Subject: Petrol-electric spraying hexacopter, 60 L

Our crews spray orchards and rice on contract, and battery aircraft keep them at the charger. We want a petrol-electric spraying hexacopter that carries 60 kg (60 L) of liquid. We would take 100 a year.

Dry, it should weigh 60 kg. One filling of petrol should last 1.5 h. It should empty its tank within 15 minutes at 0.6 MPa or more. It works in rain, dust and its own spray, in air of up to 40 °C. Our mechanics and spares are set up for generator sets of the 18 kW class on a 100 V supply, so please stay with those.

For the road it must stand in a trailer bay 1,350 mm long, 1,350 mm wide and 1,350 mm high. Two people should make it ready without tools. Our mixing truck fills through a lance 110 mm across. Near villages we add slip-on silencers, which need a 38 mm spigot and are each held by two 40 N springs.

One stop control on the aircraft must cut both engine and electric supply without relying on software. A damaged rotor motor must be replaceable in the field without soldering.

Building one may cost €16,000, and tooling €50,000 in all. The builder is a farm-machinery works with metal, plastics and composites shops, and the usual outside suppliers for castings, forgings, extrusions, rubber, electronics, printing and finishing.

The designer's answer:

**What a full tank asks of six rotors**

1. **Weight and thrust.** The aircraft comes to 66.9 kg, plus about 3 kg of leads and hoses. With 60 kg of liquid and 9 kg of petrol it takes off at 139 kg, or 1,364 N. Each rotor hovers at 227 N and peaks at 330 N, so the reserve is 6 × 330 / 1,364 = 1.45. My load cases are 330 N at a rotor, a full landing at 2 g, and a 50 N hand push on a nozzle.

2. **Power.** At 120 kg the six rotors draw 2.8 kW each, about what an 18 kW set delivers (16.7 kW). At 139 kg they need 16.7 × (139/120)^1.5 = 20.8 kW. A larger engine would leave the customer's class, so a battery adds the missing 4.1 kW. Two 12-cell 6 Ah packs in series hold 24 × 3.7 × 6 = 533 Wh. Spraying brings the weight down to 120 kg in about 4 minutes, which takes some 130 Wh.

3. **Rotor drive.** Direct drive needs no gearbox to seal. At 330 N a rotor takes 14 N m at 3,770 rpm. The 50 KV motor then needs 75.4 V plus 73 A × 0.15 ohm, or 86.4 V, and the bus has 88 V only if the battery holds it up at such a peak. A 135 g blade pulls with about 0.135 × 398² × 0.236 = 5 kN at 3,800 rpm. A 12 mm steel sleeve, held at both ends, takes that. Thrust passes through the lower of two 6001 bearings into a shoulder. Neighbouring rotors turn opposite ways, so yaw brings no roll or pitch.

**Getting it into a 1,350 mm bay**

4. **Arms fold down.** If they folded level by 90°, each rotor axis would lie √(430² + 720²) = 839 mm from the centre, 1,678 mm across. Hanging, the aircraft measures 2 × (430 + 38 + 130) = 1,196 mm lengthwise. The pivots are 882 mm high, and the tip lamps hang 88 mm over the floor. Moving the hinges 90 mm inward would put the lamps on the ground.

5. **The hinge.** Its 8 mm pin lies under the tube, so thrust closes the joint. The moment is 330 × 0.72 = 238 N m, which over about 80 mm pulls the pin with 3 kN. The pin is hardened 420 stainless in dry bushes. A sprung button catches the raised arm by itself and only carries its weight on the ground. Lifting takes about 30 N at the motor.

6. **Engine above, spray tank below.** With the tank on top, a leak would run into the electronics and the engine would breathe spray. The engine's diaphragm carburettor works at any angle. It leans forward, 12° above level, and its filter reaches 1,338 mm; at 27° that would be 1,374 mm, and upright 1,441 mm. It is turned a quarter on its bore, so that cable and hose leave it sideways; leaving upward, the hose would reach about 1,390 mm. The exhaust pipes are 92 mm long, since 114 mm would take them to 1,362 mm.

**Arms, frame and legs**

7. **Tubes.** Carbon tube of 50 × 2 weighs 0.47 kg/m and 7075 tube of 50 × 1.2 weighs 0.52 kg/m. Carbon would save 0.2 kg on the six outer tubes, too little for its price. At the hinge socket's mouth the arm tube carries 216 N m / 2,190 mm³ = 99 MPa.

8. **Frame.** Two 2.5 mm plates of 7075 stand 62 mm apart on six milled root blocks. At peak thrust an arm puts 324 N m / 0.062 m = 5.2 kN into each plate, or 1.3 kN on each M5 screw.

9. **Landing gear.** Four 40 × 1.5 legs of 7075 lean out by 20°. A 2 g landing puts 680 N on each and bends it with 81 MPa.

**Spray, heat and stopping**

10. **Two pumps.** One 2.5 L/min pump needs 24 minutes for 60 L; two need 12. They feed twelve nozzles on fork arms. Disc springs hold the fork arms by friction, and the outer ones turn down to pass the skids.

11. **Cooling.** Radiators under two rear arms use the downwash. They should shed 390 W/K, so 20 kW holds the coolant 51 K over the air.

12. **Stopping and repair.** One pole of a latching button grounds the ignition, and the other holds the battery contactor open. A motor comes off with four screws and a plug.

**How 100 aircraft a year are made**

- Injection moulds serve only pieces used six or twelve times: fairings, lenses and fork arms.
- The cover is thermoformed and the tanks are rotationally moulded, on cheaper tools. The cover's sides slope by 28° and so release from the tool.
- Motor mounts are sawn from one extruded profile and then milled; 600 a year carry the die.
- Blocks, hinges and fittings are milled, and motor bases, caps, shafts and pins turned. Pocket corners suit ordinary cutters.
- Plates and brackets are laser-cut, and folded where needed. Tubes are sawn and drilled.
- Exhausts are TIG-welded. The lug guards and antenna dish are printed.
- Bought: engine, generator, rectifier, the motors' stators and magnet rings, controllers, blades, bearings, pumps, nozzles, radiators, batteries, avionics, tank necks and fasteners.

**Leads and hoses**

- Each arm has its own 80 A fuse and plug. Its leads run inside the tube, with slack for the fold, through a lined window above the pin.
- Ignition leads have a grommet of their own in the cover.
- Spray goes from the valve by 12 mm hoses through pumps and flow meter to two manifolds, then by 8 mm hoses to the forks and 6 mm hoses to the nozzles.
- Coolant hoses bow over the folds. Each cylinder has a bleed screw, because trapped air can't reach the filler.

**Order of assembly**

1. Fit necks, bosses, pumps and valve to the spray tank.
2. Bring the two leg trestles onto it; add cradle, fuel tank and skids.
3. Build the arms complete, slide them into the root blocks, bond and bolt them, and plug them in.
4. Set the frame on the legs; close it with the upper plate and cover.
5. Add the service bracket, rubber mounts and generator set, then the fuel and coolant hoses and the leads outside the cover.
6. Strap in the batteries, check each rotor's sense, and fit the blades last.

For service, each side panel is a door held by four screws. It draws out with cover and engine in place.

**Check against the brief**

- Payload 60 kg: not shown. The rotors lift 1.45 times the full weight for some seconds only if the packs keep the bus at 88 V under their peak current, and at 3.7 V a cell they have just 24 × 3.7 = 88.8 V without load. Tank volume, about 62 L with its air space: to be tested by filling.
- Dry mass 60 kg: missed, about 70 kg with leads and hoses. I know no cheap way to save 10 kg: can the customer accept 70 kg?
- Petrol for 1.5 h: not sure, as the estimate leaves nothing in hand. Spraying burns about 6 kg an hour, so 1.5 h takes 6 × 1.5 = 9 kg, or 9 / 0.745 = 12.1 L, and the fuel tank holds 12.7 L; with 6 kg it would last only 1 h. Consumption when spraying must be measured before the tank's mould is ordered.
- Empty in 15 minutes at 0.6 MPa: within the pumps' rating, 12 minutes at 0.69 MPa, but open at the nozzles. Their 0.42 L/min has no pressure given, so the tips must be chosen by their flow at 0.6 MPa.
- Bay 1,350 × 1,350 mm: met, about 1,170 × 1,200 mm folded.
- Height 1,350 mm: met, with 10 mm under the roof. The exhaust pipes are highest: crank 1,113 + port and gasket 73 + stub 62 + pipe 92 = 1,340 mm. The filter reaches 1,338 mm, the throttle cable about 1,330 mm and the fuel hose about 1,295 mm.
- No tools to make ready: met; arms, blades and forks move by hand.
- 18 kW, 100 V: met; the bus is governed at 98 V.
- Air at 40 °C: to be tested; the coolant should reach about 91 °C.
- Rain, dust and spray: to be tested; the electronics bay has foam gaskets and grommets.
- 110 mm lance: met, the mouth is 130 mm.
- Silencers: met, with a 38 mm collar and two hooks on each pipe.
- Stop without software: met for the engine and the 100 V bus; a 5 V standby supply to the flight controller stays live. Either the customer allows that, which I have yet to ask, or the button needs a third pole to cut it.
- Motor change without soldering: met.
- Cost and tooling: not costed, so neither limit is shown to be kept; quotes are needed before release. Aluminium tubes, the few injection moulds and the shared profile serve them.

**Weak spots still open**

- The short hinge sockets are the most stressed place: an estimated 360 MPa in the slit's lips at a proof moment of 320 N m. Both halves are therefore 7075, and need a proof test. Each peak of thrust brings 360 × 238 / 320 = 268 MPa, so their fatigue life has to be worked out and tested too.
- At peak thrust the motors have only 1.6 V in hand. The bus voltage must be measured there, with the packs at the lowest charge allowed for take-off, and larger packs fitted if it falls below 86.4 V. With both tanks full they hover at 8.3 × 227 / 196 = 9.6 N m, over their rated 9 N m, until about 9 kg is sprayed. Their maker must confirm this for air of 40 °C, or they need a larger stator.
- A full aircraft can't hover on the generator alone. The flight controller must refuse take-off on low packs and land while they can still carry it. If they cut out, it must hold the rotors to the generator's power, lest the engine stall. A full aircraft still sinks then, and the safeguard against that is missing: a quick drain must bring the weight down to 100 kg, which takes 16.7 × (100/120)^1.5 = 12.7 kW and leaves some for steering and hot air. How fast has to be worked out, and there is no release until the drain is added and all of this is tested. The model has neither the drain nor these flight rules yet.

design.py (build123d, millimetres) builds the pieces and their assembly, and ends with product, the parts list, where each made piece names the folder of its shop programs. Its other words: bodies: what moves as one, the first standing still; joins: how the copies of a body hold; joints: a tree, each at 0 in the pose drawn; stops: copies that meet at the end of a range; couples: gears, screws, belts and cables; springs: their two ends; cables: drawn only; order: each copy with the way it comes from, and how far; show: about six seconds of the product at work; carries: the load of its use; yearly: how many are made in a year; spec: the ratings, loads, sizes and flows of such a product; drives: what moves each axis; tools: tool points with their payload; balances: it walks, flies, swims or balances. Part 1 of 6:

FILE: design.py
"""Petrol-electric spraying hexacopter, 60 L: six folding arms, a twin-cylinder generator set, twelve nozzles."""

import functools
import math
from typing import NamedTuple

from build123d import *


UP, DOWN, OUT, IN, LEFT, RIGHT = (0, 0, 1), (0, 0, -1), (1, 0, 0), (-1, 0, 0), (0, 1, 0), (0, -1, 0)
BOTH = (1, -1)
COARSE = {3: 0.5, 4: 0.7, 5: 0.8, 6: 1, 8: 1.25}
CLEAR = {3: 3.4, 4: 4.5, 5: 5.5, 6: 6.6, 8: 9}
CLOSE = {3: 3.2, 5: 5.1}  # for the screws that clock a rotor's axis
LEAD_IN, SOCKET_PLAY = 0.5, 0.2  # a socket is so much wider than its drawn tube
FOAM_T, FOAM_FITTED = 2, 1.4  # gaskets of closed-cell nitrile foam, which bears petrol


class Bore(NamedTuple):
    """A hole from `at` along `way`. kind: drill, flat (flat-bottomed), ream, bore or tap; lead: the chamfer at its mouth."""

    at: tuple
    way: tuple
    d: float
    depth: float
    kind: str = "drill"
    lead: float = 0
    fine: float = 0

    @property
    def pitch(self):
        return self.fine or COARSE[self.d]


def polar(radius, degrees, across=0):
    a = math.radians(degrees)
    return (radius * math.cos(a) - across * math.sin(a), radius * math.sin(a) + across * math.cos(a))


def along(at, way, distance):
    return tuple(a + w * distance for a, w in zip(at, way))


def back(way):
    return tuple(-w for w in way)


def cross_bolt(at, way, radius, seat, size, wall=8, fit=CLEAR):
    """A spot face and a clearance hole in each wall of a socket."""
    mouths = [(along(at, w, -radius), w) for w in (way, back(way))]
    return [hole for mouth, w in mouths for hole in (Bore(mouth, w, 2 * size + 1, radius - seat, "flat"), Bore(mouth, w, fit[size], wall))]


def pinch_screw(at, half, size, sunk):
    """Across a slit along y: spot face and clearance in the near ear, thread in the far one."""
    near = along(at, LEFT, half + sunk)
    return [Bore(near, RIGHT, 2 * size - 0.5, sunk + 0.5, "flat"), Bore(near, RIGHT, CLEAR[size], half + sunk), Bore(at, RIGHT, size, half + sunk, "tap")]


# Layout. An arm's own x points outward, and its z is counted from the tube's axis.
ARM_Z, REACH = 920, 1150
ARM_ANGLES = (-90, -30, 30, 90, 150, 210)
ROTOR_ANGLES = (70, 100, 2, 63, -10, -28)
# Neighbours turn opposite ways, as the flight controller's standard mix takes them, so yaw brings no roll or pitch; the hands of the two right rotors follow this order
SENSE = (-1, 1, -1, 1, -1, 1)  # 1: anticlockwise from above
RADIATOR_ARMS, ANTENNA_ARM, FRONT_ARMS, REAR_ARMS = (2, 4), 5, (0, 1, 5), (2, 3, 4)
TUBE_D, TUBE_WALL, ROOT_TUBE_WALL = 50, 1.2, 1.5

# Centre frame
APOTHEM, CORNER_CUT, PLATE_GAP, PLATE_T = 265, 275, 62, 2.5
PLATE_EDGE = 0.3  # the plates' rims and lead ways are broken so far on both faces
SIDE_ANGLES = tuple(a + 30 for a in ARM_ANGLES)
CORNER_HALF = (APOTHEM / math.cos(math.pi / 6) - CORNER_CUT) * math.sqrt(3)
FLOOR_Z, DECK_Z = ARM_Z - PLATE_GAP / 2, ARM_Z + PLATE_GAP / 2 + PLATE_T
BELLY_Z = FLOOR_Z - PLATE_T
BLOCK_AT, BLOCK_L, BLOCK_W, BLOCK_END, BLOCK_WINDOW = 125, 85, 64, 15, (46, 38)
BLOCK_WEB_Y = TUBE_D / 2 + 2.6
BLOCK_SCREWS = [(x, s * 25) for x in (BLOCK_END / 2, BLOCK_L - BLOCK_END / 2) for s in BOTH]
BLOCK_BOLT_X, BLOCK_SEAT, BLOCK_SCREW_HOLE = BLOCK_L - BLOCK_END / 2, BLOCK_W / 2 - 1.5, 5.2  # close holes, since the plates take the arm's moment in shear
BLOCK_TAPS = [Bore((x, y, s * PLATE_GAP / 2), (0, 0, -s), 5, 9, "tap") for s in BOTH for x, y in BLOCK_SCREWS]
BLOCK_HOLES = [*BLOCK_TAPS, *cross_bolt((BLOCK_BOLT_X, 0, 0), RIGHT, BLOCK_W / 2, BLOCK_SEAT, 5, 9, CLOSE),
               Bore((BLOCK_L, 0, 0), IN, TUBE_D + SOCKET_PLAY, BLOCK_L + 1, "bore", LEAD_IN)]
PANEL_L, PANEL_T, PANEL_R, PANEL_FLANGE, PANEL_SCREW = 182, 2, 2, 14, (9, 48)
CLINCH_HOLE = 4.2  # for a self-clinching nut M3
PANEL_HOLES = [Bore((-PANEL_SCREW[0], t * PANEL_SCREW[1], s * PLATE_GAP / 2), (0, 0, -s), CLINCH_HOLE, 3.5) for s in BOTH for t in BOTH]
RIM_SCREWS = [polar(APOTHEM - PANEL_SCREW[0], a, t * PANEL_SCREW[1]) for a in SIDE_ANGLES for t in BOTH]
FAIRING_ROWS = [(0, 107, 67, 5), (10, 86, 66, 14), (26, 68, 62, 23), (51, 57, 57, 28)]  # along, wide, high, corner
FAIRING_ROOM = [(0, 100, 63, 3), (10, 80.5, 62, 12), (26, 63.5, 58, 21), (47, 53.6, 53.4, 26)]
COVER_H, COVER_T, COVER_SHEET, COVER_FOOT, COVER_CORNER, COVER_SLOPE = 45, 2.2, 2.5, 250, 120, 28
# Fuses, arm plugs and avionics lie in the six bays between the root blocks. A bay's own x points to its side panel, which is its door:
# with its two cover screws and two panel screws undone it draws out sideways, and cover and engine stay on
RIGHT_FRONT, RIGHT_BAY, RIGHT_REAR, LEFT_REAR, LEFT_BAY, LEFT_FRONT = range(6)
WAY_D, WELL_D = 32, 180
BELLY_WAYS = {  # where leads leave the frame, and each one's place and size in its gland
    "Belly grommet": ((-122, -175), [(-7, 0, 4), (0, -7, 4), (7, 0, 3), (0, 7, 3)]), "Battery grommet": ((122, -175), [(-6, 0, 8), (5, 0, 8), (0, -9, 2.5)]),
    "Manager grommet": ((-122, 175), [(-5, 0, 3), (3, 4, 2), (3, -4, 2)])}
DECK_WAY_AT, DECK_WAY_BORE, DECK_WAYS = 214, 26, {RIGHT_FRONT: -42, RIGHT_BAY: 0, RIGHT_REAR: -28, LEFT_REAR: 28, LEFT_FRONT: 42}  # from bay to bay, leads go over the upper plate
DECK_HOLES = [polar(DECK_WAY_AT, SIDE_ANGLES[bay], y) for bay, y in DECK_WAYS.items()]
COVER_WAY_D, COVER_WAYS = 20, {  # the ignition's leads share a gland with no others
    "Ignition grommet": ((-112, 146), [(0, 4, 3), (-3.5, -2, 2), (3.5, -2, 2)]), "Service grommet": ((76, 84), [(0, -3, 3), (0, 3, 2.5)]), "Antenna grommet": ((-125, -160), [(0, 0, 2.5)])}
HOLDER, HOLDER_LEAD_Z, ARM_FUSE_AT, FEED_FUSE_AT = (24, 64, 22), 14, 180, 212  # covered fuse holders
HOLDER_TAPS = [Bore((0, s * 26, 0), UP, 4, 7.5, "tap") for s in BOTH]
AVIONICS = {  # each case's length, width and height, and its sockets in each end
    "Flight controller": (74, 48, 16, 6), "Power module": (76, 44, 28, 5), "Bus hub": (64, 48, 14, 6), "Receiver": (56, 34, 14, 3), "Ignition module": (44, 52, 24, 5)}
FLIGHT_CONTROLLER_AT, SOCKET_PITCH = 222, 7
MODULE_TAPS = [Bore((s * 26, t * 15, 0), UP, 3, 7, "tap") for s in BOTH for t in BOTH]  # the power module lies with thermal paste on a door in the downwash
MODULE_HOLES = [Bore((0, *hole.at[:2]), IN, CLEAR[3], PANEL_T + 1) for hole in MODULE_TAPS]
PILLAR_D, PILLAR_H, PILLAR_THREAD, PILLAR_WAY_D = 10, 50, 10, 14  # pillars take the place of six of the upper plate's screws, and reach through the cover
SERVICE_PILLARS = [polar(BLOCK_AT + x, s * 30, -s * abs(y)) for x, y in BLOCK_SCREWS[::2] for s in BOTH]
IGNITION_PILLARS = [polar(BLOCK_AT + x, 150, y) for x, y in BLOCK_SCREWS[1::2]]
PILLARS_AT, IGNITION_EARS = SERVICE_PILLARS + IGNITION_PILLARS, [s * (BLOCK_L - BLOCK_END) / 2 for s in BOTH]
TRAY_L, TRAY_W, TRAY_H, TRAY_T, TRAY_R, TRAY_FLANGE = 330, 148, 38, 1.5, 2, 20
TRAY_SCREWS = [(s * 86, t * 130) for s in BOTH for t in BOTH]
TRAY_WINDOWS = [(s * 40, t * 80) for s in BOTH for t in BOTH]
TRAY_WINDOW = (40, 120, 10)
PACK, STRAP_W, PACK_POLES, PACK_PLUG = (138, (TRAY_L - FOAM_T) / 2, 32), 25, (-40, 40), (10, 10, 14, 16)  # the plug's nose and body, across and long
BOARD_APOTHEM, BOARD_T, BOARD_LIFT, BOARD_PIN_AT, FEED_AT, FEED_PITCH, FEED_HOLE = 90, 2, 10, 68, 36, 14, 4.4
XT90, XT90_PITCH, XT90_HOLE, XT90_BACK, XT90_NOSE = (21, 10.4, 28), 10.9, 3.8, 4, 10  # XT90PW sockets: wide, high, long
BOARD_PINS = [polar(BOARD_PIN_AT, a, s * XT90_PITCH / 2) for a in SIDE_ANGLES for s in BOTH]
FEED_PADS = [polar(FEED_AT, SIDE_ANGLES[RIGHT_REAR], s * FEED_PITCH / 2) for s in BOTH]
STUD_AT, STUD_HALF, STUD_BEARINGS = 34, 16, (SIDE_ANGLES[LEFT_BAY], SIDE_ANGLES[RIGHT_FRONT])  # plus and minus of the rectifier, then of the battery
BOARD_STUDS = [polar(STUD_AT, a, s * STUD_HALF) for a in STUD_BEARINGS for s in (-1, 1)]
STUD_BLOCK, STUD_HOLE, STUD_L, LUG_W, LUG_T, LUG_REACH, LUG_RISE = (20, 14), 8.4, 14, 16, 2.5, 32, 22  # the blocks lift the lugs over the sockets
GUARD, GUARD_BORE, GUARD_PLAY = ((-13, 24), 58, 30), 21, 0.3  # walls in each pair of studs; the lugs lie in its slots and can't turn
BOARD_SCREWS = [polar(76, a) for a in ARM_ANGLES]
BOARD_Z = FLOOR_Z + BOARD_LIFT
RECTIFIER_AT, RECTIFIER, RECTIFIER_WINDOW = (-176, 0), (80, 130, COVER_H - COVER_T), (60, 108)  # its top presses a gasket on the cover
RECTIFIER_HEAD, RECTIFIER_BARB_AT, PHASE_SOCKETS = (56, 104, 70), (-15, 60), [(14, y) for y in (42, 27, 12)]  # cold plate and sockets, above the cover
RECTIFIER_TAPS = [Bore((s * 30, t * 36, 0), UP, 4, 9, "tap") for s in BOTH for t in BOTH]
MOUNT_WAY_D, AERIAL_Z, AERIAL_ACROSS, AERIAL_WAY_D, AERIAL_D, SMA_AT, SMA_D = 44, 36, 32, 5, 2, (-8, -200), 6.5
SMA_THREAD, SMA_SHANK, SMA_NUT = (6.35, 0.706), 6, (8, 1.8)  # 1/4-36 UNS; the nut's flats and height
BUTTON_Z, BUTTONS_ACROSS, LAMP_TURN, PANEL_HOLE = 24, (-14, 35), -14, 12
PANEL_SEAL, SEAL_FITTED = (PANEL_HOLE, 15, 0.8), 0.65  # under each bezel

# Arm fold; x is counted from the mating faces
HINGE_AT, SOCKET_D, FLANGE_T, ROOT_SOCKET, ARM_SOCKET, ARM_FLANGE_T, ARM_FLOOR = 430, 56, 27, 103, 65, 8, 4
FLANGE = [(-30, -29), (30, -29), (30, 16, 8), (20, 46, 5), (-20, 46, 5), (-30, 16, 8)]
FLANGE_HALF, FLANGE_LOW, FLANGE_TOP = 30, -29, 46
PIVOT_Z, PIN_D, BUSH_D, BUSH_L, KNUCKLE_HALF, CHEEK_IN, FOLD = -38, 8, 10, 9.5, 17, 18.1, 90
CHEEK = [(-18, 9), (0, 9), (0, 8), (3, 8), (8, 3), (8, -3), (3, -8), (-8, -8), (-18, 2)]  # about the pin
KNUCKLE = [(12, 9), (0, 9), (0, 8), (-3, 8), (-8, 3), (-9, -3), (-9, -9), (6, -9), (12, -3)]  # its heel stops the fold
EAR_HALF, EAR_LOW, EAR_FILLET, EAR_SCREW_Z, SLIT = 11, -38, 8.5, -33, 3
ROOT_EARS, ROOT_PINCH, ROOT_SLIT_END, ROOT_BOLT_X = (-72, -27), (-64, -44), -31, -48
ARM_EARS, ARM_PINCH, ARM_SLIT_END, ARM_BOLT_X = (12, 60), (32, 52), 15, 20
LUG_HALF, LUG_END, LUG_TOP, LUG_HOLE_AT = 12, 23, 44, (15, 38)
WAY_Z, WAY, LINER_T = -12, (34, 20), 1  # the leads' window, and the rubber on its edges
LOCK_X, LOCK_D, LOCK_FLOOR, LOCK_TRAVEL, LOCK_WAIST_D = -10, 12, 2, 7, 5
LOCK_FOOT, LOCK_WAIST, LOCK_TOP = 19, (33, 44), 62
TONGUE_L, TONGUE_W, TONGUE_Z, KEYHOLE, THROAT = 21.5, 28, (27, 33), 12.2, 5.4
TONGUE_RAMP, LOCK_CONE = (6, 2.5), (3.6, 1.5)  # as the arm is raised, the ramp rides up the foot's cone and presses the button, which clicks home
TONGUE = [(0, TONGUE_Z[0]), (0, TONGUE_Z[1]), (1 - TONGUE_L, TONGUE_Z[1]), (-TONGUE_L, TONGUE_Z[1] - 1), (-TONGUE_L, TONGUE_Z[0] + TONGUE_RAMP[1]), (TONGUE_RAMP[0] - TONGUE_L, TONGUE_Z[0])]
TONGUE_SLOT, TONGUE_SLOT_Z, TONGUE_SLOT_DEPTH = (38, 10), 31.5, TONGUE_L + 0.5
STOP_D, STOP_L, STOP_WAY = 4, 16, 4.1  # the stop screw lies in a groove of the slot's roof, which backs it when the button clicks home
STOP_Z = LOCK_WAIST[0] + STOP_D / 2
SPRING_D, SPRING_WIRE, SPRING_FREE = 10, 0.9, 21
PIN_HEAD, PIN_GROOVE, PIN_TAIL = (12, 2.5), (7, 0.95), 3.5  # groove for an E-clip DIN 6799 7
HINGE_SEAT = SOCKET_D / 2 - 0.5
HINGE_ROOT_HOLES = [
    Bore((-ROOT_SOCKET, 0, 0), OUT, TUBE_D + SOCKET_PLAY, ROOT_SOCKET - FLANGE_T, "bore", LEAD_IN),
    Bore((LOCK_X, 0, FLANGE_TOP), DOWN, LOCK_D, FLANGE_TOP - LOCK_FLOOR, "bore", LEAD_IN),
    Bore((0, 0, STOP_Z), IN, STOP_WAY, TONGUE_SLOT_DEPTH, "flat"), Bore((-TONGUE_SLOT_DEPTH, 0, STOP_Z), IN, STOP_D, 8.5, "tap"),
    Bore((0, FLANGE_HALF, PIVOT_Z), RIGHT, PIN_D, 2 * FLANGE_HALF + 1, "ream", 0.3),
    *cross_bolt((ROOT_BOLT_X, 0, 0), RIGHT, SOCKET_D / 2, HINGE_SEAT, 5, fit=CLOSE),
    *[hole for x in ROOT_PINCH for hole in pinch_screw((x, 0, EAR_SCREW_Z), EAR_HALF, 4, 4)]]
HINGE_ARM_HOLES = [
    Bore((ARM_SOCKET, 0, 0), IN, TUBE_D + SOCKET_PLAY, ARM_SOCKET - ARM_FLOOR, "bore", LEAD_IN),
    Bore((LUG_HOLE_AT[0], LUG_HALF, LUG_HOLE_AT[1]), RIGHT, 3, 2 * LUG_HALF + 1),
    Bore((LOCK_X, 0, TONGUE_Z[1]), DOWN, KEYHOLE, 7),
    Bore((0, KNUCKLE_HALF, PIVOT_Z), RIGHT, BUSH_D, 2 * KNUCKLE_HALF + 1, "ream", 0.3),
    *cross_bolt((ARM_BOLT_X, 0, 0), RIGHT, SOCKET_D / 2, HINGE_SEAT, 5, fit=CLOSE),
    *[hole for x in ARM_PINCH for hole in pinch_screw((x, 0, EAR_SCREW_Z), EAR_HALF, 4, 4)]]
TIES_AT, HOSE_D, BRANCH_D = (595, 920), 8, 6
HOSE_Z = -TUBE_D / 2 - HOSE_D / 2 - 0.3

# Motor mount; x is counted from the rotor's axis
CASE_X, CASE_HALF, CASE_Z, CASE_FLOOR, NECK_HALF, CASE_GROOVES = (-93, 48), 30, (28, 50), 3, 18, (35, 42)
RING_FROM, MOUNT_EAR_END, MOUNT_EAR_HALF, MOUNT_EAR_LOW, MOUNT_SLIT = -57, 28, 12, -44, 4
MOUNT_PINCH, MOUNT_PINCH_Z, MOUNT_SLOTS, MOUNT_SLOT, MOUNT_DOTS = (-45, -15, 15), -36, (-35, 17), (8, 34), (-19, 0)
TUBE_END, LEAD_HOLE_X, LEAD_HOLE_D, LENS_SCREW_X = 28, 2, 20, 36
MOUNT_BORE, MOUNT_SHOULDER_D, LENS_SEAT_L = TUBE_D + 0.1, 48, 18.5  # the tube stops on a shoulder
PHASE_X, PHASE_WINDOW, PHASE_PITCH, PHASE_PLUG, PHASE_NOSE = -72, (13, 27), 7, (18, 31, 9), (8, 22, 10)  # the controller's socket stands in the lid's window, and the motor's plug lies on the lid
SUPPLY_PLUG, SUPPLY_Y, SUPPLY_Z = (6, 10, 8, 10), 4.5, 8  # single poles, which pass the lead bush; nose and body, across and long
SUNK_SCREWS, LID_SCREWS, LID_T, LID_EARS = [(s * 11, t * 21) for s in BOTH for t in BOTH], [(-88, s * 24) for s in BOTH], 4, (34, 80, 6)
BASE_SCREWS = [polar(36, a) for a in (75, 105, 255, 285)]  # from below, through the lid's ears, so that a motor comes off whole
CASE_ROOM = [(-83, -27.5, 4.5), (-18, -27.5, 4.5), (-18, -16, 2), (18, -16, 2), (18, -27.5, 4.5), (45.5, -27.5, 4.5),
             (45.5, 27.5, 4.5), (18, 27.5, 4.5), (18, 16, 2), (-18, 16, 2), (-18, 27.5, 4.5), (-83, 27.5, 4.5)]
CONTROLLER_X, CONTROLLER = -52, (56, 48, 14)
ROD_SCREWS = [(s * 21, s * 7) for s in BOTH]
SUNK_TAPS = [Bore((x, y, CASE_Z[1]), DOWN, 4, 10, "tap") for x, y in SUNK_SCREWS]
LID_SINKS = [Bore((x, y, LID_T), DOWN, CLEAR[4], LID_T + 1, lead=2.35) for x, y in SUNK_SCREWS]
LID_TAPS = [Bore((x, y, CASE_Z[1]), DOWN, 3, 9, "tap") for x, y in LID_SCREWS]
ROD_TAPS = [Bore((x, y, MOUNT_EAR_LOW), UP, 4, 11, "tap") for x, y in ROD_SCREWS]
DOT_TAPS = [Bore((x, s * SOCKET_D / 2, 0), (0, -s, 0), 3, 5, "tap") for x in MOUNT_DOTS for s in BOTH]  # their screws' tips stand in the tube, and clock the mount
MOUNT_BORES = [Bore((RING_FROM, 0, 0), OUT, MOUNT_BORE, TUBE_END - RING_FROM, "bore", LEAD_IN), Bore((CASE_X[1], 0, 0), IN, MOUNT_BORE, LENS_SEAT_L, "bore")]
MOUNT_HOLES = [
    *SUNK_TAPS, *LID_TAPS, *ROD_TAPS, *DOT_TAPS, *[hole._replace(d=7, depth=SOCKET_D / 2 - HINGE_SEAT, kind="flat") for hole in DOT_TAPS],
    Bore((LEAD_HOLE_X, 0, CASE_Z[0] + CASE_FLOOR), DOWN, LEAD_HOLE_D, 10, "flat"),
    *cross_bolt((LENS_SCREW_X, 0, 0), RIGHT, SOCKET_D / 2, HINGE_SEAT, 3, 4),
    *[hole for x in MOUNT_PINCH for hole in pinch_screw((x, 0, MOUNT_PINCH_Z), MOUNT_EAR_HALF, 4, 2)]]
LENS_OUTSIDE = [(0, 26), (13, 25.6, 14), (25.6, 15, 8), (26, 0), (24.9, 0), (24.6, -18), (0, -18)]
LENS_INSIDE = [(0, 23.4), (12, 23, 11), (22.2, 14.5, 6), (22.8, -18), (0, -18)]
LENS_TAB, LENS_TAB_END, LENS_WALL = (24, 28, 18), -38.5, 2.4  # the tab's walls run on into the dome at full thickness
LENS_FILLET = LENS_WALL / 2  # in the tab's hollow and round its root, since a sharp corner cracks polycarbonate
LAMP_D, LAMP_T, LAMP_Z, LAMP_SCREW_AT, LAMP_BOSS_D, PILOT = 36, 1.6, 2, 14, 5.6, 2.3
LENS_RIB_X, LENS_RIB_W = 18.7, 5.4  # the ribs that the lens's screws bite in
LENS_HOLES = [Bore((s * 25, 0, LENS_SCREW_X - CASE_X[1]), (-s, 0, 0), PILOT, 8) for s in BOTH]

# Rotor motor
MOTOR_Z, BELL_D, BELL_IN, BELL_Z, MAGNET_IN, MAGNETS = CASE_Z[1] + LID_T, 110, 106, (11, 46), 101.2, 42
STATOR_D, STATOR_BORE, STATOR_Z, STATOR_SLOTS = 100, 64, (15, 39), 36
SHAFT_D, BEARING_D, BEARING_W, BEARING_Z, SHOULDER_D, BEARING_TUBE_D = 12, 28, 8, (2, 37), 25, 35  # two 6001 bearings
BEARING_SEAT_D, SHAFT_SEAT_D, SHAFT_PILOT_D = 27.985, 12.01, 11.96  # 28 N7, with retaining compound for when it is hot, and bearings of C3 play; the shaft is ground to 12 k5
SPIGOT_D, BASE_FLOOR, BASE_ROOM_D, BASE_TOP = 36, 4, 59, BEARING_Z[1] + BEARING_W
BASE_OUTSIDE = [(SPIGOT_D / 2 - 0.5, -2), (SPIGOT_D / 2, -1.5), (SPIGOT_D / 2, 0), (40, 0), (54, 8), (54, 10), (33.5, 10), (33.5, STATOR_Z[0]),
                (STATOR_BORE / 2 - 0.03, STATOR_Z[0]), (STATOR_BORE / 2 - 0.03, STATOR_Z[1] - 0.5), (STATOR_BORE / 2 - 0.53, STATOR_Z[1]),
                (BEARING_TUBE_D / 2, STATOR_Z[1]), (BEARING_TUBE_D / 2, BASE_TOP)]
BASE_VENTS, BASE_VENT_R, BASE_VENT = 12, 45, (11, 16, 3.5)
DRAIN_ANGLES, DRAIN_FROM, DRAIN_W, DRAIN_H = (90, 270), 28, 6, BASE_FLOOR + 1  # rain and wash water leave the room round the bearing tube over the lid's ears, into two vents
BASE_TAPS = [Bore((x, y, 0), UP, 4, 11.5, "tap") for x, y in BASE_SCREWS]
CAP_IN, CAP_SPIGOT_Z, CAP_TOP, CAP_SKIN, CAP_BAR, BOSS_D, BOSS_TOP = 102, 42.5, 56, 2.5, (88, 22), 35, 67
CAP_BAR_Z, CAP_HUB_D, SLEEVE_SUNK = 44, 40, 2  # the bar that the blade bolts go into
CAP_VENTS, CAP_VENT_Z, CAP_VENT_D, CAP_VENT_R = 12, (48.5, 52.5), 25, 60
BLADE_PIVOT, BLADE_BOLT_D, HUB_PLATE, HUB_SCREWS = 36, 8, (102, 36, 3), [(0, s * 11) for s in BOTH]
BLADE_SEATS = [Bore((s * BLADE_PIVOT, 0, CAP_TOP), DOWN, 12, SLEEVE_SUNK, "bore") for s in BOTH]
BLADE_TAPS = [Bore((s * BLADE_PIVOT, 0, CAP_TOP - SLEEVE_SUNK), DOWN, 6, 12, "tap") for s in BOTH]
HUB_TAPS = [Bore((x, y, BOSS_TOP), DOWN, 4, 9, "tap") for x, y in HUB_SCREWS]
CAP_HOLES = [*BLADE_SEATS, *BLADE_TAPS, *HUB_TAPS, *[Bore((*polar(35, a), CAP_TOP), DOWN, 20, 4) for a in (45, 90, 135, 225, 270, 315)]]
SHAFT_HEAD, SHAFT_TOP, SHAFT_THREAD, SPACER_D = (16, 3), BOSS_TOP - 0.5, 15, 16
BLADE_Z, PAD_R, PAD_T, PAD_END, BLADE_SWING, EDGE_LAND, CAMBER = CAP_TOP + 2, 18, 8, 22, 99, 0.6, 0.03
BLADE_EYE, BLADE_WASHER, BLADE_SHANK, BLADE_THREAD = 12.1, (12.2, 24, BLADE_Z - CAP_TOP), 15, 11
BLADE_SLEEVE = (8.1, 11.96, BOSS_TOP - CAP_TOP + SLEEVE_SUNK)  # let into the cap and clamped by the hub plate, it takes the blade's pull of 5 kN
BLADE_SPRING, FORK_SPRING, FORK_DISCS = (25, 12.2, 0.7, 1), (12.5, 6.2, 0.5, 0.6), 5  # DIN 2093: outside, bore, thickness, height as fitted (1.6 and 0.85 free)
BLADE_ROWS = [  # from the pivot; leading and trailing edge across; their heights; thickness
    (22, 17, -17, 4, 4, 7), (44, 20, -26, 6.5, 1.5, 8), (70, 26, -41, 11, -4.5, 8.5), (102, 30, -53, 15.5, -10.5, 9),
    (142, 31, -54, 17, -10, 9), (195, 28, -49, 16, -5, 8.2), (255, 25, -42, 14.5, -1, 7.2), (320, 21, -35, 13, 2, 6),
    (385, 17, -29, 12, 4, 4.8), (440, 14, -24, 11, 5.5, 3.8), (480, 10, -20, 10.5, 6.5, 2.8), (509, 0, -16, 10, 8, 1.8)]

# Drop rod and fork; the fork's z is counted from the rod's end
ROD_D, ROD_WALL, ROD_Z = 20, 1, (-201, -56)
ROD_FLANGE, ROD_BOSS_D, ROD_SOCKET_L, ROD_BOLT_Z = (54, 26, 8), 25, 50, -36
ROD_SOCKET_HOLES = [Bore((0, 0, -ROD_SOCKET_L), UP, ROD_D + SOCKET_PLAY, ROD_SOCKET_L + ROD_Z[1] - MOUNT_EAR_LOW, "bore", LEAD_IN),
                    *[Bore((x, y, -ROD_FLANGE[2]), UP, CLEAR[4], 9) for x, y in ROD_SCREWS],
                    *cross_bolt((0, 0, ROD_BOLT_Z), RIGHT, ROD_BOSS_D / 2, 12, 3, 4)]
HUB_TOP, HUB_BLOCK, HUB_Z, HUB_EAR, HUB_SLIT_END, HUB_SHOULDER = 30, (62, 26, 5), (-37, -12), (7, 21), 6, (11, 3)
FORK_PIVOT, FORK_T, FORK_SLOT, FORK_ROOF, FORK_SWING = (22, -26), 14, 14.6, 9, 60
HUB_PINCH_AT, TEE_Z, TEE_Y, TEE_SCREW_Z = (0, -16.5, 22), 8, 21, -6
FORK_PIN_D, FORK_PIN_HEAD, FORK_SPRING_ROOM = 6, (10, 3), 13  # a shoulder screw sets the springs' height
FORK_PIN_L = FORK_T + FORK_DISCS * FORK_SPRING[3]
FORK_TAPS = [Bore((s * FORK_PIVOT[0], FORK_SLOT / 2, FORK_PIVOT[1]), LEFT, 5, 7.5, "tap") for s in BOTH]
FORK_HUB_HOLES = [
    Bore((0, 0, HUB_TOP), DOWN, ROD_D, HUB_TOP, "bore", LEAD_IN), *FORK_TAPS,
    *[Bore((s * FORK_PIVOT[0], -HUB_BLOCK[1] / 2, FORK_PIVOT[1]), LEFT, FORK_SPRING_ROOM, 7, "flat") for s in BOTH],
    Bore(along(HUB_PINCH_AT, OUT, HUB_EAR[0]), IN, CLEAR[3], HUB_EAR[0]), Bore(HUB_PINCH_AT, IN, 3, 9, "tap"),
    Bore((0, ROD_BOSS_D / 2, TEE_SCREW_Z), RIGHT, 3, 8, "tap")]
POST_X, POST_Z, FORK_WEB = 82, (-42, -17), 3
FORK_OUTLINE = [(9, FORK_ROOF), (POST_X + 9, POST_Z[1], 2), (POST_X + 9, POST_Z[0], 1), (POST_X - 9, POST_Z[0], 1), (POST_X - 9, -26, 2), (2, -8.5, 4), (-7, -7, 5),
                polar(math.hypot(FORK_ROOF, 6), 90 + FORK_SWING + math.degrees(math.atan2(6, FORK_ROOF))),
                polar(math.hypot(FORK_ROOF, 2), 90 + FORK_SWING + math.degrees(math.atan2(2, FORK_ROOF))), (-7, 5), (-3.5, 7.8), (0, 8.5), (3, FORK_ROOF)]
FORK_TAIL_CORE = ((-6.6, -1.2), 2.8)
FORK_POCKET, FORK_EYE = [(3.5, 6.6), (8, 6.6), (75, -14.5, 1), (75, -24, 1), (3.5, -6.2)], 6.5
NOZZLE_TAP = Bore((POST_X, 0, POST_Z[0]), UP, 10, 31, "tap", fine=1)  # M10 x 1 nozzle stem
POST_TAP = Bore((POST_X + 9, 0, POST_Z[0] + 9), IN, 3, 5.5, "tap")  # its screw keeps the nozzle's fan across the line of flight

# Landing gear. A leg's own z runs up its axis from the skid's, and its x points outward
TRACK, LEG_Y, SKID_Z, LEG_LEAN, SKID_L = 1010, 165, 26, 20, 940
LEG_D, LEG_WALL, SKID_WALL, RAIL_D, RAIL_WALL, RAIL_Z = 40, 1.5, 1.2, 25, 1.5, 597
SIN, COS = math.sin(math.radians(LEG_LEAN)), math.cos(math.radians(LEG_LEAN))
PLUMB, INBOARD = (SIN, 0, COS), (-COS, 0, SIN)
LEG_TOP, CLAMP_AT = (BELLY_Z - SKID_Z) / COS, (RAIL_Z - SKID_Z) / COS
FITTING_D, FITTING_SEAT, LEG_INSET = 46, 22, 24
LEG_SOCKET_L, LEG_SOCKET_BOLT, LEG_SCREWS = 70, -48, [polar(15, a) for a in (0, 120, 240)]
LEG_SOCKET_TAPS = [Bore((x * COS, y, -x * SIN), back(PLUMB), 5, 11, "tap") for x, y in LEG_SCREWS]
LEG_SOCKET_HOLES = [*LEG_SOCKET_TAPS, *cross_bolt((0, 0, LEG_SOCKET_BOLT), RIGHT, FITTING_D / 2, FITTING_SEAT, 4, 5)]
TEE_L, TEE_BOSS_D, TEE_TOP, TEE_BOLT_Z = 50, 45, 80, 56
TEE_HOLES = [Bore((0, TEE_L / 2, 0), RIGHT, LEG_D + SOCKET_PLAY, TEE_L + 1, "bore", LEAD_IN), Bore((0, 0, TEE_TOP), DOWN, LEG_D + SOCKET_PLAY, TEE_TOP - LEG_INSET, "bore", LEAD_IN),
             *cross_bolt((0, 0, TEE_BOLT_Z), RIGHT, TEE_BOSS_D / 2, FITTING_SEAT, 4, 5), *cross_bolt((0, 0, 0), IN, FITTING_D / 2, FITTING_SEAT, 4, 5)]
CLAMP_L, CLAMP_FACE, CLAMP_END, CLAMP_FLOOR, CLAMP_BOSS_D, CLAMP_BOLTS, RAIL_BOLT, CLAMP_CORNER = 56, 32, 66, 28, 32, (-17, 17), 58, 16
CLAMP_HOLES = [Bore((0, 0, CLAMP_L / 2), DOWN, LEG_D + SOCKET_PLAY, CLAMP_L + 1, "bore", LEAD_IN),
               Bore(along((0, 0, 0), INBOARD, CLAMP_END), back(INBOARD), RAIL_D + SOCKET_PLAY, CLAMP_END - CLAMP_FLOOR, "bore", LEAD_IN),
               *[Bore((0, s * FITTING_D / 2, z), (0, -s, 0), CLEAR[5], 5) for z in CLAMP_BOLTS for s in BOTH],
               *cross_bolt(along((0, 0, 0), INBOARD, RAIL_BOLT), PLUMB, CLAMP_BOSS_D / 2, 15, 4, 5)]
CLAMP_X = TRACK / 2 - CLAMP_AT * SIN
RAIL_HALF, RAIL_SCREWS = CLAMP_X - CLAMP_FLOOR, (-60, 175)
RAIL_SPACER = (5.3, 8, 23)  # bears on the rail's upper wall, so that a tank screw can't crush the tube
SLEEVE_D, FOOT_L, FOOT_END, FOOT_GRIP = 2 * SKID_Z, 30, 6, 0.5
SLEEVE_L, SLEEVE_WALL = 235, 6.5

# Tanks, in the product's frame
TANK_WALL, FUEL_WALL, TANK_HALF, TANK_R, TANK_TOP, SUMP_Z = 4, 3, 140, 10, 824, 524
TANK_SIDE = [(-265, TANK_TOP), (-265, 590), (-82, 590), (-55, SUMP_Z), (235, SUMP_Z), (235, TANK_TOP)]
GUTTER_Z, GUTTER_HALF, GUTTER_R = SUMP_Z - 12, 31, 7  # a keel along the sump, which stiffens its floor and drains it to the outlet
GUTTER_SIDE = [(-56, SUMP_Z + 20), (-36, GUTTER_Z), (228, GUTTER_Z), (228, SUMP_Z + 20)]
INSERT_D, INSERT_L, INSERT_FLANGE_D, INSERT_LIFT = 14, 12, 20, 2  # blind, and welded all round under its flange, so that nothing leaks
BULGE_HALF, BULGE_Z, BULGE_R, BLEND = 288, RAIL_Z + RAIL_D / 2 + INSERT_LIFT, 12, 4
RAIL_PAD, RAIL_PAD_WINDOW = ((-154, 206), 24, INSERT_LIFT), (22, 16)  # it reaches under the end walls, which carry the load to the rails
BULGE_SIDE = [(-142, 809), (-166, 742), (-166, BULGE_Z), (218, BULGE_Z), (218, 742), (194, 809)]
FILLER_AT, FILLER_TILT, FILLER_D, FILLER_H, FILLER_MOUTH, SHOULDER_DROP, NOSE_R, NECK_ROOT = (-486, 0, 833), 16, 160, 22, 130, 6, 90, 112
NECK_UNDER, NECK_OVER = ((-564, 780), (-245, 642)), ((-388, 846), (-245, 804))
OUTLET_X, OUTLET_D, OUTLET_L, OUTLET_BORE = 195, 40, 18, 24
FUEL_X, FUEL_Z, FUEL_HALF, FUEL_R = (241, 414), (518, 826), 129, 10  # 12.7 L inside, for 9 kg of petrol
CRADLE_T, CRADLE_R, CRADLE_HALF, CRADLE_ARM, CRADLE_TOP, FUEL_STRAPS = 3, 3, LEG_Y - FITTING_D / 2, 30, 626, (-100, 100)  # its arms lie behind the legs
CRADLE_Z, CRADLE_FOOT, CRADLE_WINDOW = FUEL_Z[0] - CRADLE_T, (309, 309 + CRADLE_ARM), (56, 130, 10)
CRADLE_BOLTS = [(CLAMP_X - z * SIN, RAIL_Z + z * COS) for z in CLAMP_BOLTS]
FUEL_PAD, FUEL_PAD_HOLE = (64, 30, CRADLE_HALF - CRADLE_T - FUEL_HALF), 10  # holds the tank fore and aft, and 5 off the screws' heads
SPOUT_FROM, SPOUT_D, SPOUT_RUN, SPOUT_BEND, SPOUT_TIP, SPOUT_ANGLES, SPOUT_MOUTH = (394, 782), 58, 115, 50, 14, (15, 65), 40
SPOUT_ROOT_D = 80  # the spout flares up to the roof, so the air leaves through it as the tank fills
SPOUT_R, SPOUT_NECK = 4, 22
BELLY_FACE, TOP_FACE = SUMP_Z - INSERT_LIFT, BULGE_SIDE[0][1] + INSERT_LIFT
PUMPS_AT, PUMP_FEET = [(45, s * 84) for s in BOTH], [(x, s * 36) for x in (-40, 10) for s in BOTH]
RADAR_AT, RADAR_EARS, FOOT_T = (24, 0, GUTTER_Z - INSERT_LIFT), (-42, 42), 3
METER_AT, METER_EARS = (64, BULGE_HALF + INSERT_LIFT, 690), (-38, 38)  # on the tank's back, in the two rising hoses
MAIN_D, PORT_DEEP, PORT_WALL = 12, 18, 4  # push-in ports for the main hoses
COUPLING_AT, FUSE_AT, FUSE, TOP_EARS = (55, -215, TOP_FACE), (128, 228, TOP_FACE), (60, 26, 21), (-20, 20)
COUPLING_EAR_X = -11
MANAGER_AT, MANAGER, MANAGER_EARS = (-10, 220, TOP_FACE), (110, 60, 20), (-38, 38)
RAIL_SEATS = [Bore((x, s * LEG_Y, BULGE_Z), UP, INSERT_D, 6) for s in BOTH for x in RAIL_SCREWS]
BELLY_SEATS = [*[Bore((x + u, y + v, SUMP_Z), UP, INSERT_D, 6) for x, y in PUMPS_AT for u, v in PUMP_FEET], *[Bore((RADAR_AT[0] + u, 0, GUTTER_Z), UP, INSERT_D, 6) for u in RADAR_EARS],
               *[Bore((METER_AT[0] + u, BULGE_HALF, METER_AT[2]), RIGHT, INSERT_D, 6) for u in METER_EARS]]
TOP_SEATS = [Bore((x, y + v, TOP_FACE - INSERT_LIFT), DOWN, INSERT_D, 6)
             for (x, y, _), ears in ((along(COUPLING_AT, OUT, COUPLING_EAR_X), TOP_EARS), (FUSE_AT, TOP_EARS), (MANAGER_AT, MANAGER_EARS)) for v in ears]
TANK_SEATS = RAIL_SEATS + BELLY_SEATS + TOP_SEATS
TANK_OUTLET = Bore((OUTLET_X, 0, GUTTER_Z), UP, OUTLET_BORE, 6)
FUEL_PICKUP = Bore((270, -60, FUEL_Z[1]), DOWN, 12, 6)
DIP_L, DIP_FILTER = 300, 30  # the dip tube ends 5 over the tank's floor
TANK_BUSH_BORE, TANK_BUSH_FLANGE, TANK_BUSH_BARB = 8, (19, 2), 0.35  # the dip tube swells the bush in its hole
MANIFOLDS_AT, MANIFOLD_EARS = [(s * 148, 0) for s in BOTH], (-26, 26)

# Generator set; its z is counted from the crank's axis
CRANK_Z, CASE_FRONT, CASE_REAR, GENERATOR_REAR, GENERATOR_D, CRANK_D = 1113, -110, 55, 170, 168, 22
CYLINDERS, CYLINDER_D, CYLINDER_END, PORT_X, PORT_Z = ((1, -12), (-1, -48)), 88, 168, 100, 72
POST_D, POST_H, MOUNT_D, MOUNT_H, MOUNT_X, ENGINE_FOOT_T = 28, 40, 40, 30, 82, 26
FOOT_Z = DECK_Z + POST_H + MOUNT_H
FEET_Y = (CASE_FRONT - ENGINE_FOOT_T / 2, GENERATOR_REAR + ENGINE_FOOT_T / 2)
POSTS_AT = [(s * MOUNT_X, y) for y in FEET_Y for s in BOTH]
FOOT_BOLTS, FOOT_PAD, FOOT_WEB = [(-44, 36), (-31, 22)], 12.5, 18
FOOT_SIDE = [(25, 0), (25, FOOT_PAD, 3), (-14, FOOT_PAD, 6.5), (-24, 46, 6), (-54, 46, 6), (-54, 24, 6), (-26, 0)]  # from the middle of its rubber mount
FOOT_HOLES = [Bore((0, 0, 0), UP, CLEAR[8], FOOT_PAD + 1), *[Bore((x, ENGINE_FOOT_T / 2, z), RIGHT, CLEAR[6], ENGINE_FOOT_T + 1) for x, z in FOOT_BOLTS]]
STUB_FLANGE, STUB_H, STUB_D, STUB_SCREWS = (60, 4), 62, (26, 35), (-24, 24)
STUB_WALL, STUB_NECK, GASKET_T = 1.2, 12, 1
JOINT_FLANGE, JOINT_PILOT, TIE_BOLTS, TIE_SUNK = (140, 14), (60, 3), [polar(60, 90 * i) for i in range(4)], 6.5  # between engine and generator
BARB_D, COOLANT_D, HOSE_END, SIGHT_BARB_D, CLIP_W = 13, 17, 10, 18, 7  # coolant fittings and hose
PIPE_D, PIPE_WALL, PIPE_L, COLLAR_L, COLLAR_WALL, HOOK_Z, HOOK_D = 35, 1, 92, 12, 1.5, 34, 3
HOOK_FOOT, HOOK_BEND, HOOK_LEG, HOOK_R, HOOK_RISE = 8, 4.5, 11, 4.5, 35
CARB_AT, CARB_RISE, CARB_L, THROTTLE_AT, THROTTLE_SWING, LEVER_R = (0, -72, 167), 12, 84, 30, 75, 16
BRACKET_Y, BRACKET_T = CYLINDERS[0][1] + CYLINDER_D / 2, 10
BRACKET_SIDE = [(108, -11, 6), (162, -11, 6), (168, 44, 6), (194, 52, 6), (194, 94, 6), (232, 102, 5), (232, 124, 5), (134, 124, 6), (134, 76, 6), (108, 70, 6)]
BRACKET_BOLTS, BOTTLE_SCREWS, FILLER_SCREWS = [(122, 0), (150, 0), (118, 58)], [(146, 110), (146, 62), (180, 66)], [(207, 113), (221, 113)]
# Servo and coolant pump stand on the frame, beyond the engine's rubber mounts. Their bracket's z is counted from the pillars' tops
SERVICE_X, SERVICE_Y, SERVICE_H, SERVICE_T = (96, 200), 94, 50, 4
SERVICE_PLAN = [(SERVICE_X[0], SERVICE_Y - SERVICE_T), (SERVICE_X[0], 70, 6), (116, 40, 20), (116, -52, 8), (180, -90, 8), (SERVICE_X[1], -90, 8), (SERVICE_X[1], SERVICE_Y - SERVICE_T)]
COOLER_AT, COOLER_Z, COOLER_TAPS = (146, -7), 25, [Bore((s * 17, y, 0), UP, 4, 8, "tap") for s in BOTH for y in (-8, 20)]
COOLER_PORTS = [((0, -45, COOLER_Z), LEFT), ((32, -19, COOLER_Z - 8), IN)]
SERVO_AT, SERVO_CASE, SERVO_OFFSET, SERVO_PITCH, CABLE_STOP_AT = (156, 28), (40.4, 20), 10.1, (49.5, 10), (106, 42)  # a standard 40 x 20 servo
SERVO_SCREWS = [(SERVO_AT[0] + s * SERVO_PITCH[0] / 2, SERVO_AT[1] + t * SERVO_PITCH[1] / 2) for s in BOTH for t in BOTH]
RADIATOR_X, RADIATOR_HALF, RADIATOR_Z, HANGERS_AT, HANGER_T = (610, 1005), 80, (-77, -50), (650, 880), 6
RADIATOR_SHIFT, HANGER_SCREW_Y = RADIATOR_HALF + 2, 48  # a radiator hangs behind its arm, and so passes the leg as the arm folds
RADIATOR_WAYS, RADIATOR_WAY, RADIATOR_RIVETS = 17, (7, 9), range(RADIATOR_X[0] + 18, RADIATOR_X[1], 120)  # the air's ways between the tubes, their width and pitch
HANGER_RING_D, HANGER_EAR, HANGER_SLIT, HANGER_BAR, HANGER_WAY, HANGER_NECK = 60, (9, 40), 5, (56, 9), (-35.5, 11), 20
HANGER_SCREWS = [RADIATOR_SHIFT + y for y in (-HANGER_SCREW_Y / 2, HANGER_SCREW_Y)]

HANGER_HOLES = [*[Bore((0, y, RADIATOR_Z[1] + HANGER_BAR[1]), DOWN, CLEAR[3], 10) for y in HANGER_SCREWS],
                Bore((0, HANGER_EAR[0], 35), RIGHT, CLEAR[3], 8), Bore((0, 0, 35), RIGHT, 3, 11, "tap")]
MAST_AT, MAST_D, MAST_WALL, MAST_Z, MAST_CLAMP_T, MAST_RING_D, MAST_BOSS, MAST_EAR = 346, 8, 1.5, (32, 128), 14, 64, (9, 46), (8, -42)
MAST_TAP = Bore((0, MAST_BOSS[0], 40), RIGHT, 3, MAST_BOSS[0] - MAST_D / 2 + 1, "tap")
MAST_CLAMP_HOLES = [Bore((-MAST_CLAMP_T / 2, 0, 0), OUT, SOCKET_D, MAST_CLAMP_T + 1, "bore", LEAD_IN), Bore((0, 0, MAST_BOSS[1]), DOWN, MAST_D + 0.1, MAST_BOSS[1] - MAST_Z[0], "flat"),
                    Bore((0, MAST_EAR[0], -37.5), RIGHT, CLEAR[3], 8), Bore((0, 0, -37.5), RIGHT, 3, 10, "tap"), MAST_TAP]
DISH_D, DISH_H, DISH_SOCKET, DISH_PLAY = 56, 24, 10, 0.3

# Grommets: hole, bore, wall, outside, flange
GROMMETS = {"Hanger grommet": (HANGER_WAY[1], 8.2, HANGER_T, 14, 1.5), "Mount grommet": (MOUNT_WAY_D, MOUNT_D - 0.4, COVER_T, 48, 2),
            "Aerial grommet": (AERIAL_WAY_D, AERIAL_D, COVER_T, 7, 1), "Pillar grommet": (PILLAR_WAY_D, PILLAR_D - 0.4, COVER_T, 15.5, 2),
            "Deck grommet": (WAY_D, DECK_WAY_BORE, PLATE_T, WAY_D + 4, 2)}


# Features that many pieces share


def outline(points):
    """A flat face through (x, y) or (x, y, corner radius)."""
    with BuildSketch(mode=Mode.PRIVATE) as sketch:
        with BuildLine():
            Polyline(*[p[:2] for p in points], close=True)
        make_face()
        for x, y, *radius in points:
            if radius:
                fillet(sketch.vertices().sort_by_distance((x, y, 0))[0], radius[0])
    face = sketch.face()
    return face if face.normal_at().Z > 0 else -face


def eared_ring(d, ears, radius):
    """A disc with ears (half width, where they end along y), blended into it."""
    with BuildSketch(mode=Mode.PRIVATE) as sketch:
        Circle(d / 2)
        for half, end in ears:
            with Locations((0, end / 2)):
                Rectangle(2 * half, abs(end))
        fillet([v for v in sketch.vertices() if abs(math.hypot(v.X, v.Y) - d / 2) < 1e-4 and abs(v.Y) > 1], radius)
    return sketch.face()


def hexagon(apothem, corner=0, turn=30):
    return outline([(*polar(apothem / math.cos(math.pi / 6), turn + 60 * k), *([corner] if corner else [])) for k in range(6)])


def obround(size, y=0, x=0):
    with BuildSketch(mode=Mode.PRIVATE) as sketch:
        with Locations((x, y)):
            SlotOverall(*size)
    return sketch.face()


def rod(start, way, d, length, mode=Mode.ADD, end_d=None):
    plane = Plane(start, z_dir=way)
    add(Solid.make_cylinder(d / 2, length, plane) if end_d is None else Solid.make_cone(d / 2, end_d / 2, length, plane), mode=mode)


def block(x, y, z, radius=0, axis=Axis.Z, mode=Mode.ADD):
    """A box between the limits x, y and z, its edges along one axis rounded."""
    box = Solid.make_box(abs(x[1] - x[0]), abs(y[1] - y[0]), abs(z[1] - z[0]), Plane((min(x), min(y), min(z))))
    add(box.fillet(radius, box.edges().filter_by(axis)) if radius else box, mode=mode)


def span(size, middle=0):
    return (middle - size / 2, middle + size / 2)


def turned(profile, mode=Mode.ADD):
    revolve(Plane.XZ * outline(profile), Axis.Z, mode=mode)


def across(profile, half, mode=Mode.ADD, lift=0):
    """A side view (x, z) drawn out from y = half[0] to half[1]."""
    extrude(Pos(0, half[0], lift) * (Plane.XZ * outline(profile)), half[1] - half[0], dir=LEFT, mode=mode)


def drawn(face, x, mode=Mode.ADD):
    """An end view (y, z) drawn out from x[0] to x[1]."""
    extrude(Plane.YZ.offset(x[0]) * face, x[1] - x[0], dir=OUT, mode=mode)


def bores(table):
    for hole in table:
        rod(hole.at, hole.way, hole.d, hole.depth, Mode.SUBTRACT)
        if hole.kind == "tap":
            rod(hole.at, hole.way, hole.d - hole.pitch, hole.depth + 3 * hole.pitch, Mode.SUBTRACT)
        if hole.lead:
            rod(hole.at, hole.way, hole.d + 2 * hole.lead, hole.lead, Mode.SUBTRACT, hole.d)


def slit(x, z, width):
    """A milled slit along x, round at both ends."""
    extrude(Pos(0, 0, z[0]) * obround((x[1] - x[0] + width, width), x=sum(x) / 2), z[1] - z[0], dir=UP, mode=Mode.SUBTRACT)


def tube(d, wall, length, holes=()):
    with BuildPart() as part:
        with BuildSketch():
            Circle(d / 2)
            Circle(d / 2 - wall, mode=Mode.SUBTRACT)
        extrude(amount=length)
        bores(holes)
    return part.part


def through(d, z, size, way=RIGHT, fit=CLEAR):
    return Bore(along((0, 0, z), way, -d / 2), way, fit[size], d + 1)


# Centre frame

BLOCK_PLATE_SCREWS = [polar(BLOCK_AT + x, a, y) for a in ARM_ANGLES for x, y in BLOCK_SCREWS]
LEG_TOP_X = TRACK / 2 - LEG_TOP * SIN
LEG_PLATE_SCREWS = [(s * (LEG_TOP_X + x), t * LEG_Y + y) for s in BOTH for t in BOTH for x, y in LEG_SCREWS]
MANIFOLD_SCREWS = [(x, y + v) for x, y in MANIFOLDS_AT for v in MANIFOLD_EARS]
FUSES_AT = [*[(ARM_FUSE_AT, a) for a in SIDE_ANGLES], (FEED_FUSE_AT, SIDE_ANGLES[RIGHT_REAR])]
HOLDER_SCREWS = [polar(radius, a, hole.at[1]) for radius, a in FUSES_AT for hole in HOLDER_TAPS]


def frame_outline():
    return outline([(*polar(CORNER_CUT, a, -s * CORNER_HALF), 2) for a in ARM_ANGLES for s in BOTH])


def frame_plate(holes):
    with BuildPart() as plate:
        with BuildSketch():
            add(frame_outline())
            for d, places in [(BLOCK_SCREW_HOLE, BLOCK_PLATE_SCREWS), (CLEAR[3], RIM_SCREWS), *holes]:
                with Locations(*places):
                    Circle(d / 2, mode=Mode.SUBTRACT)
        extrude(amount=PLATE_T)
    return plate.part


def make_lower_plate():
    return frame_plate([(CLEAR[5], LEG_PLATE_SCREWS), (CLEAR[4], TRAY_SCREWS + BOARD_SCREWS + MANIFOLD_SCREWS + HOLDER_SCREWS), (WAY_D, [at for at, _ in BELLY_WAYS.values()])])


def make_upper_plate():
    return frame_plate([(CLEAR[8], POSTS_AT), (CLEAR[4], [(RECTIFIER_AT[0] + h.at[0], h.at[1]) for h in RECTIFIER_TAPS]), (WELL_D, [(0, 0)]), (WAY_D, DECK_HOLES)])


def make_root_block():
    with BuildPart() as part:
        block((0, BLOCK_L), span(BLOCK_W), span(PLATE_GAP))
        window = (BLOCK_END, BLOCK_L - BLOCK_END)
        for s in BOTH:
            block(window, (s * BLOCK_WEB_Y, s * BLOCK_W), span(BLOCK_WINDOW[0]), 6.5, Axis.Y, Mode.SUBTRACT)
        block(window, span(BLOCK_WINDOW[1] + 10), span(PLATE_GAP + 2), 6.5, Axis.Z, Mode.SUBTRACT)
        bores(BLOCK_HOLES)
    return part.part


def make_side_panel():
    high, low, inner = PLATE_GAP / 2, PLATE_GAP / 2 - PANEL_T, PANEL_R + PANEL_T
    with BuildPart() as panel:
        across([(-PANEL_FLANGE, high), (0, high, inner), (0, -high, inner), (-PANEL_FLANGE, -high), (-PANEL_FLANGE, -low),
                (-PANEL_T, -low, PANEL_R), (-PANEL_T, low, PANEL_R), (-PANEL_FLANGE, low)], span(PANEL_L))
        bores(PANEL_HOLES)
    return panel.part


def make_converter_panel():
    with BuildPart() as panel:
        add(make_side_panel())
        bores(MODULE_HOLES)
    return panel.part


def funnel(rows):
    with BuildPart() as part:
        for z, wide, high, corner in rows:
            with BuildSketch(Plane.XY.offset(z)):
                RectangleRounded(wide, high, corner)
        loft()
    return part.part


def fairing_inside():
    with BuildPart() as part:
        add(funnel(FAIRING_ROOM))
        rod((0, 0, FAIRING_ROOM[-1][0]), UP, TUBE_D + 0.4, FAIRING_ROWS[-1][0] - FAIRING_ROOM[-1][0], end_d=TUBE_D + 0.2)
    return part.part


def make_root_fairing():
    with BuildPart() as fairing:
        add(funnel(FAIRING_ROWS))
        add(fairing_inside(), mode=Mode.SUBTRACT)
    return fairing.part


def cover_shape(inset):
    """The cover's outside, or with inset its inside, standing on its flange."""
    slope = math.radians(COVER_SLOPE)
    shift = inset / math.cos(slope)
    with BuildPart() as part:
        extrude(hexagon(COVER_FOOT - shift + COVER_T * math.tan(slope), COVER_CORNER - shift), COVER_H - inset, taper=COVER_SLOPE)
        fillet(part.faces().sort_by(Axis.Z)[-1].edges(), 7 - inset)
    return part.part


def on_cover(azimuth, reach, offset=(0, 0), sideways=0, z=BUTTON_Z, d=PANEL_HOLE + 0.2):
    """A hole in the cover's slope."""
    slope = math.radians(COVER_SLOPE)
    x, y = polar(reach - z * math.tan(slope), azimuth, sideways)
    return Bore((x + offset[0], y + offset[1], z), (*polar(-math.cos(slope), azimuth), -math.sin(slope)), d, 5)


COVER_BASE = COVER_FOOT + COVER_T * math.tan(math.radians(COVER_SLOPE))
BUTTON_HOLES = [on_cover(SIDE_ANGLES[0], COVER_BASE, sideways=s) for s in BUTTONS_ACROSS]
LAMP_HOLE = on_cover(-90 + LAMP_TURN, COVER_CORNER, polar((COVER_BASE - COVER_CORNER) / math.cos(math.pi / 6), -90))
AERIAL_HOLES = [on_cover(-90 + 30 * s, COVER_BASE, sideways=-s * AERIAL_ACROSS, z=AERIAL_Z, d=AERIAL_WAY_D) for s in BOTH]
SMA_HOLE = Bore((*SMA_AT, COVER_H), DOWN, SMA_D, 3)
COVER_HOLES = [*BUTTON_HOLES, LAMP_HOLE, *AERIAL_HOLES, SMA_HOLE, *[Bore((x, y, COVER_T), DOWN, CLEAR[3], 3) for x, y in RIM_SCREWS],
               *[Bore((*at, COVER_H), DOWN, PILLAR_WAY_D, 3) for at in PILLARS_AT], *[Bore((*at, COVER_H), DOWN, COVER_WAY_D, 3) for at, _ in COVER_WAYS.values()]]
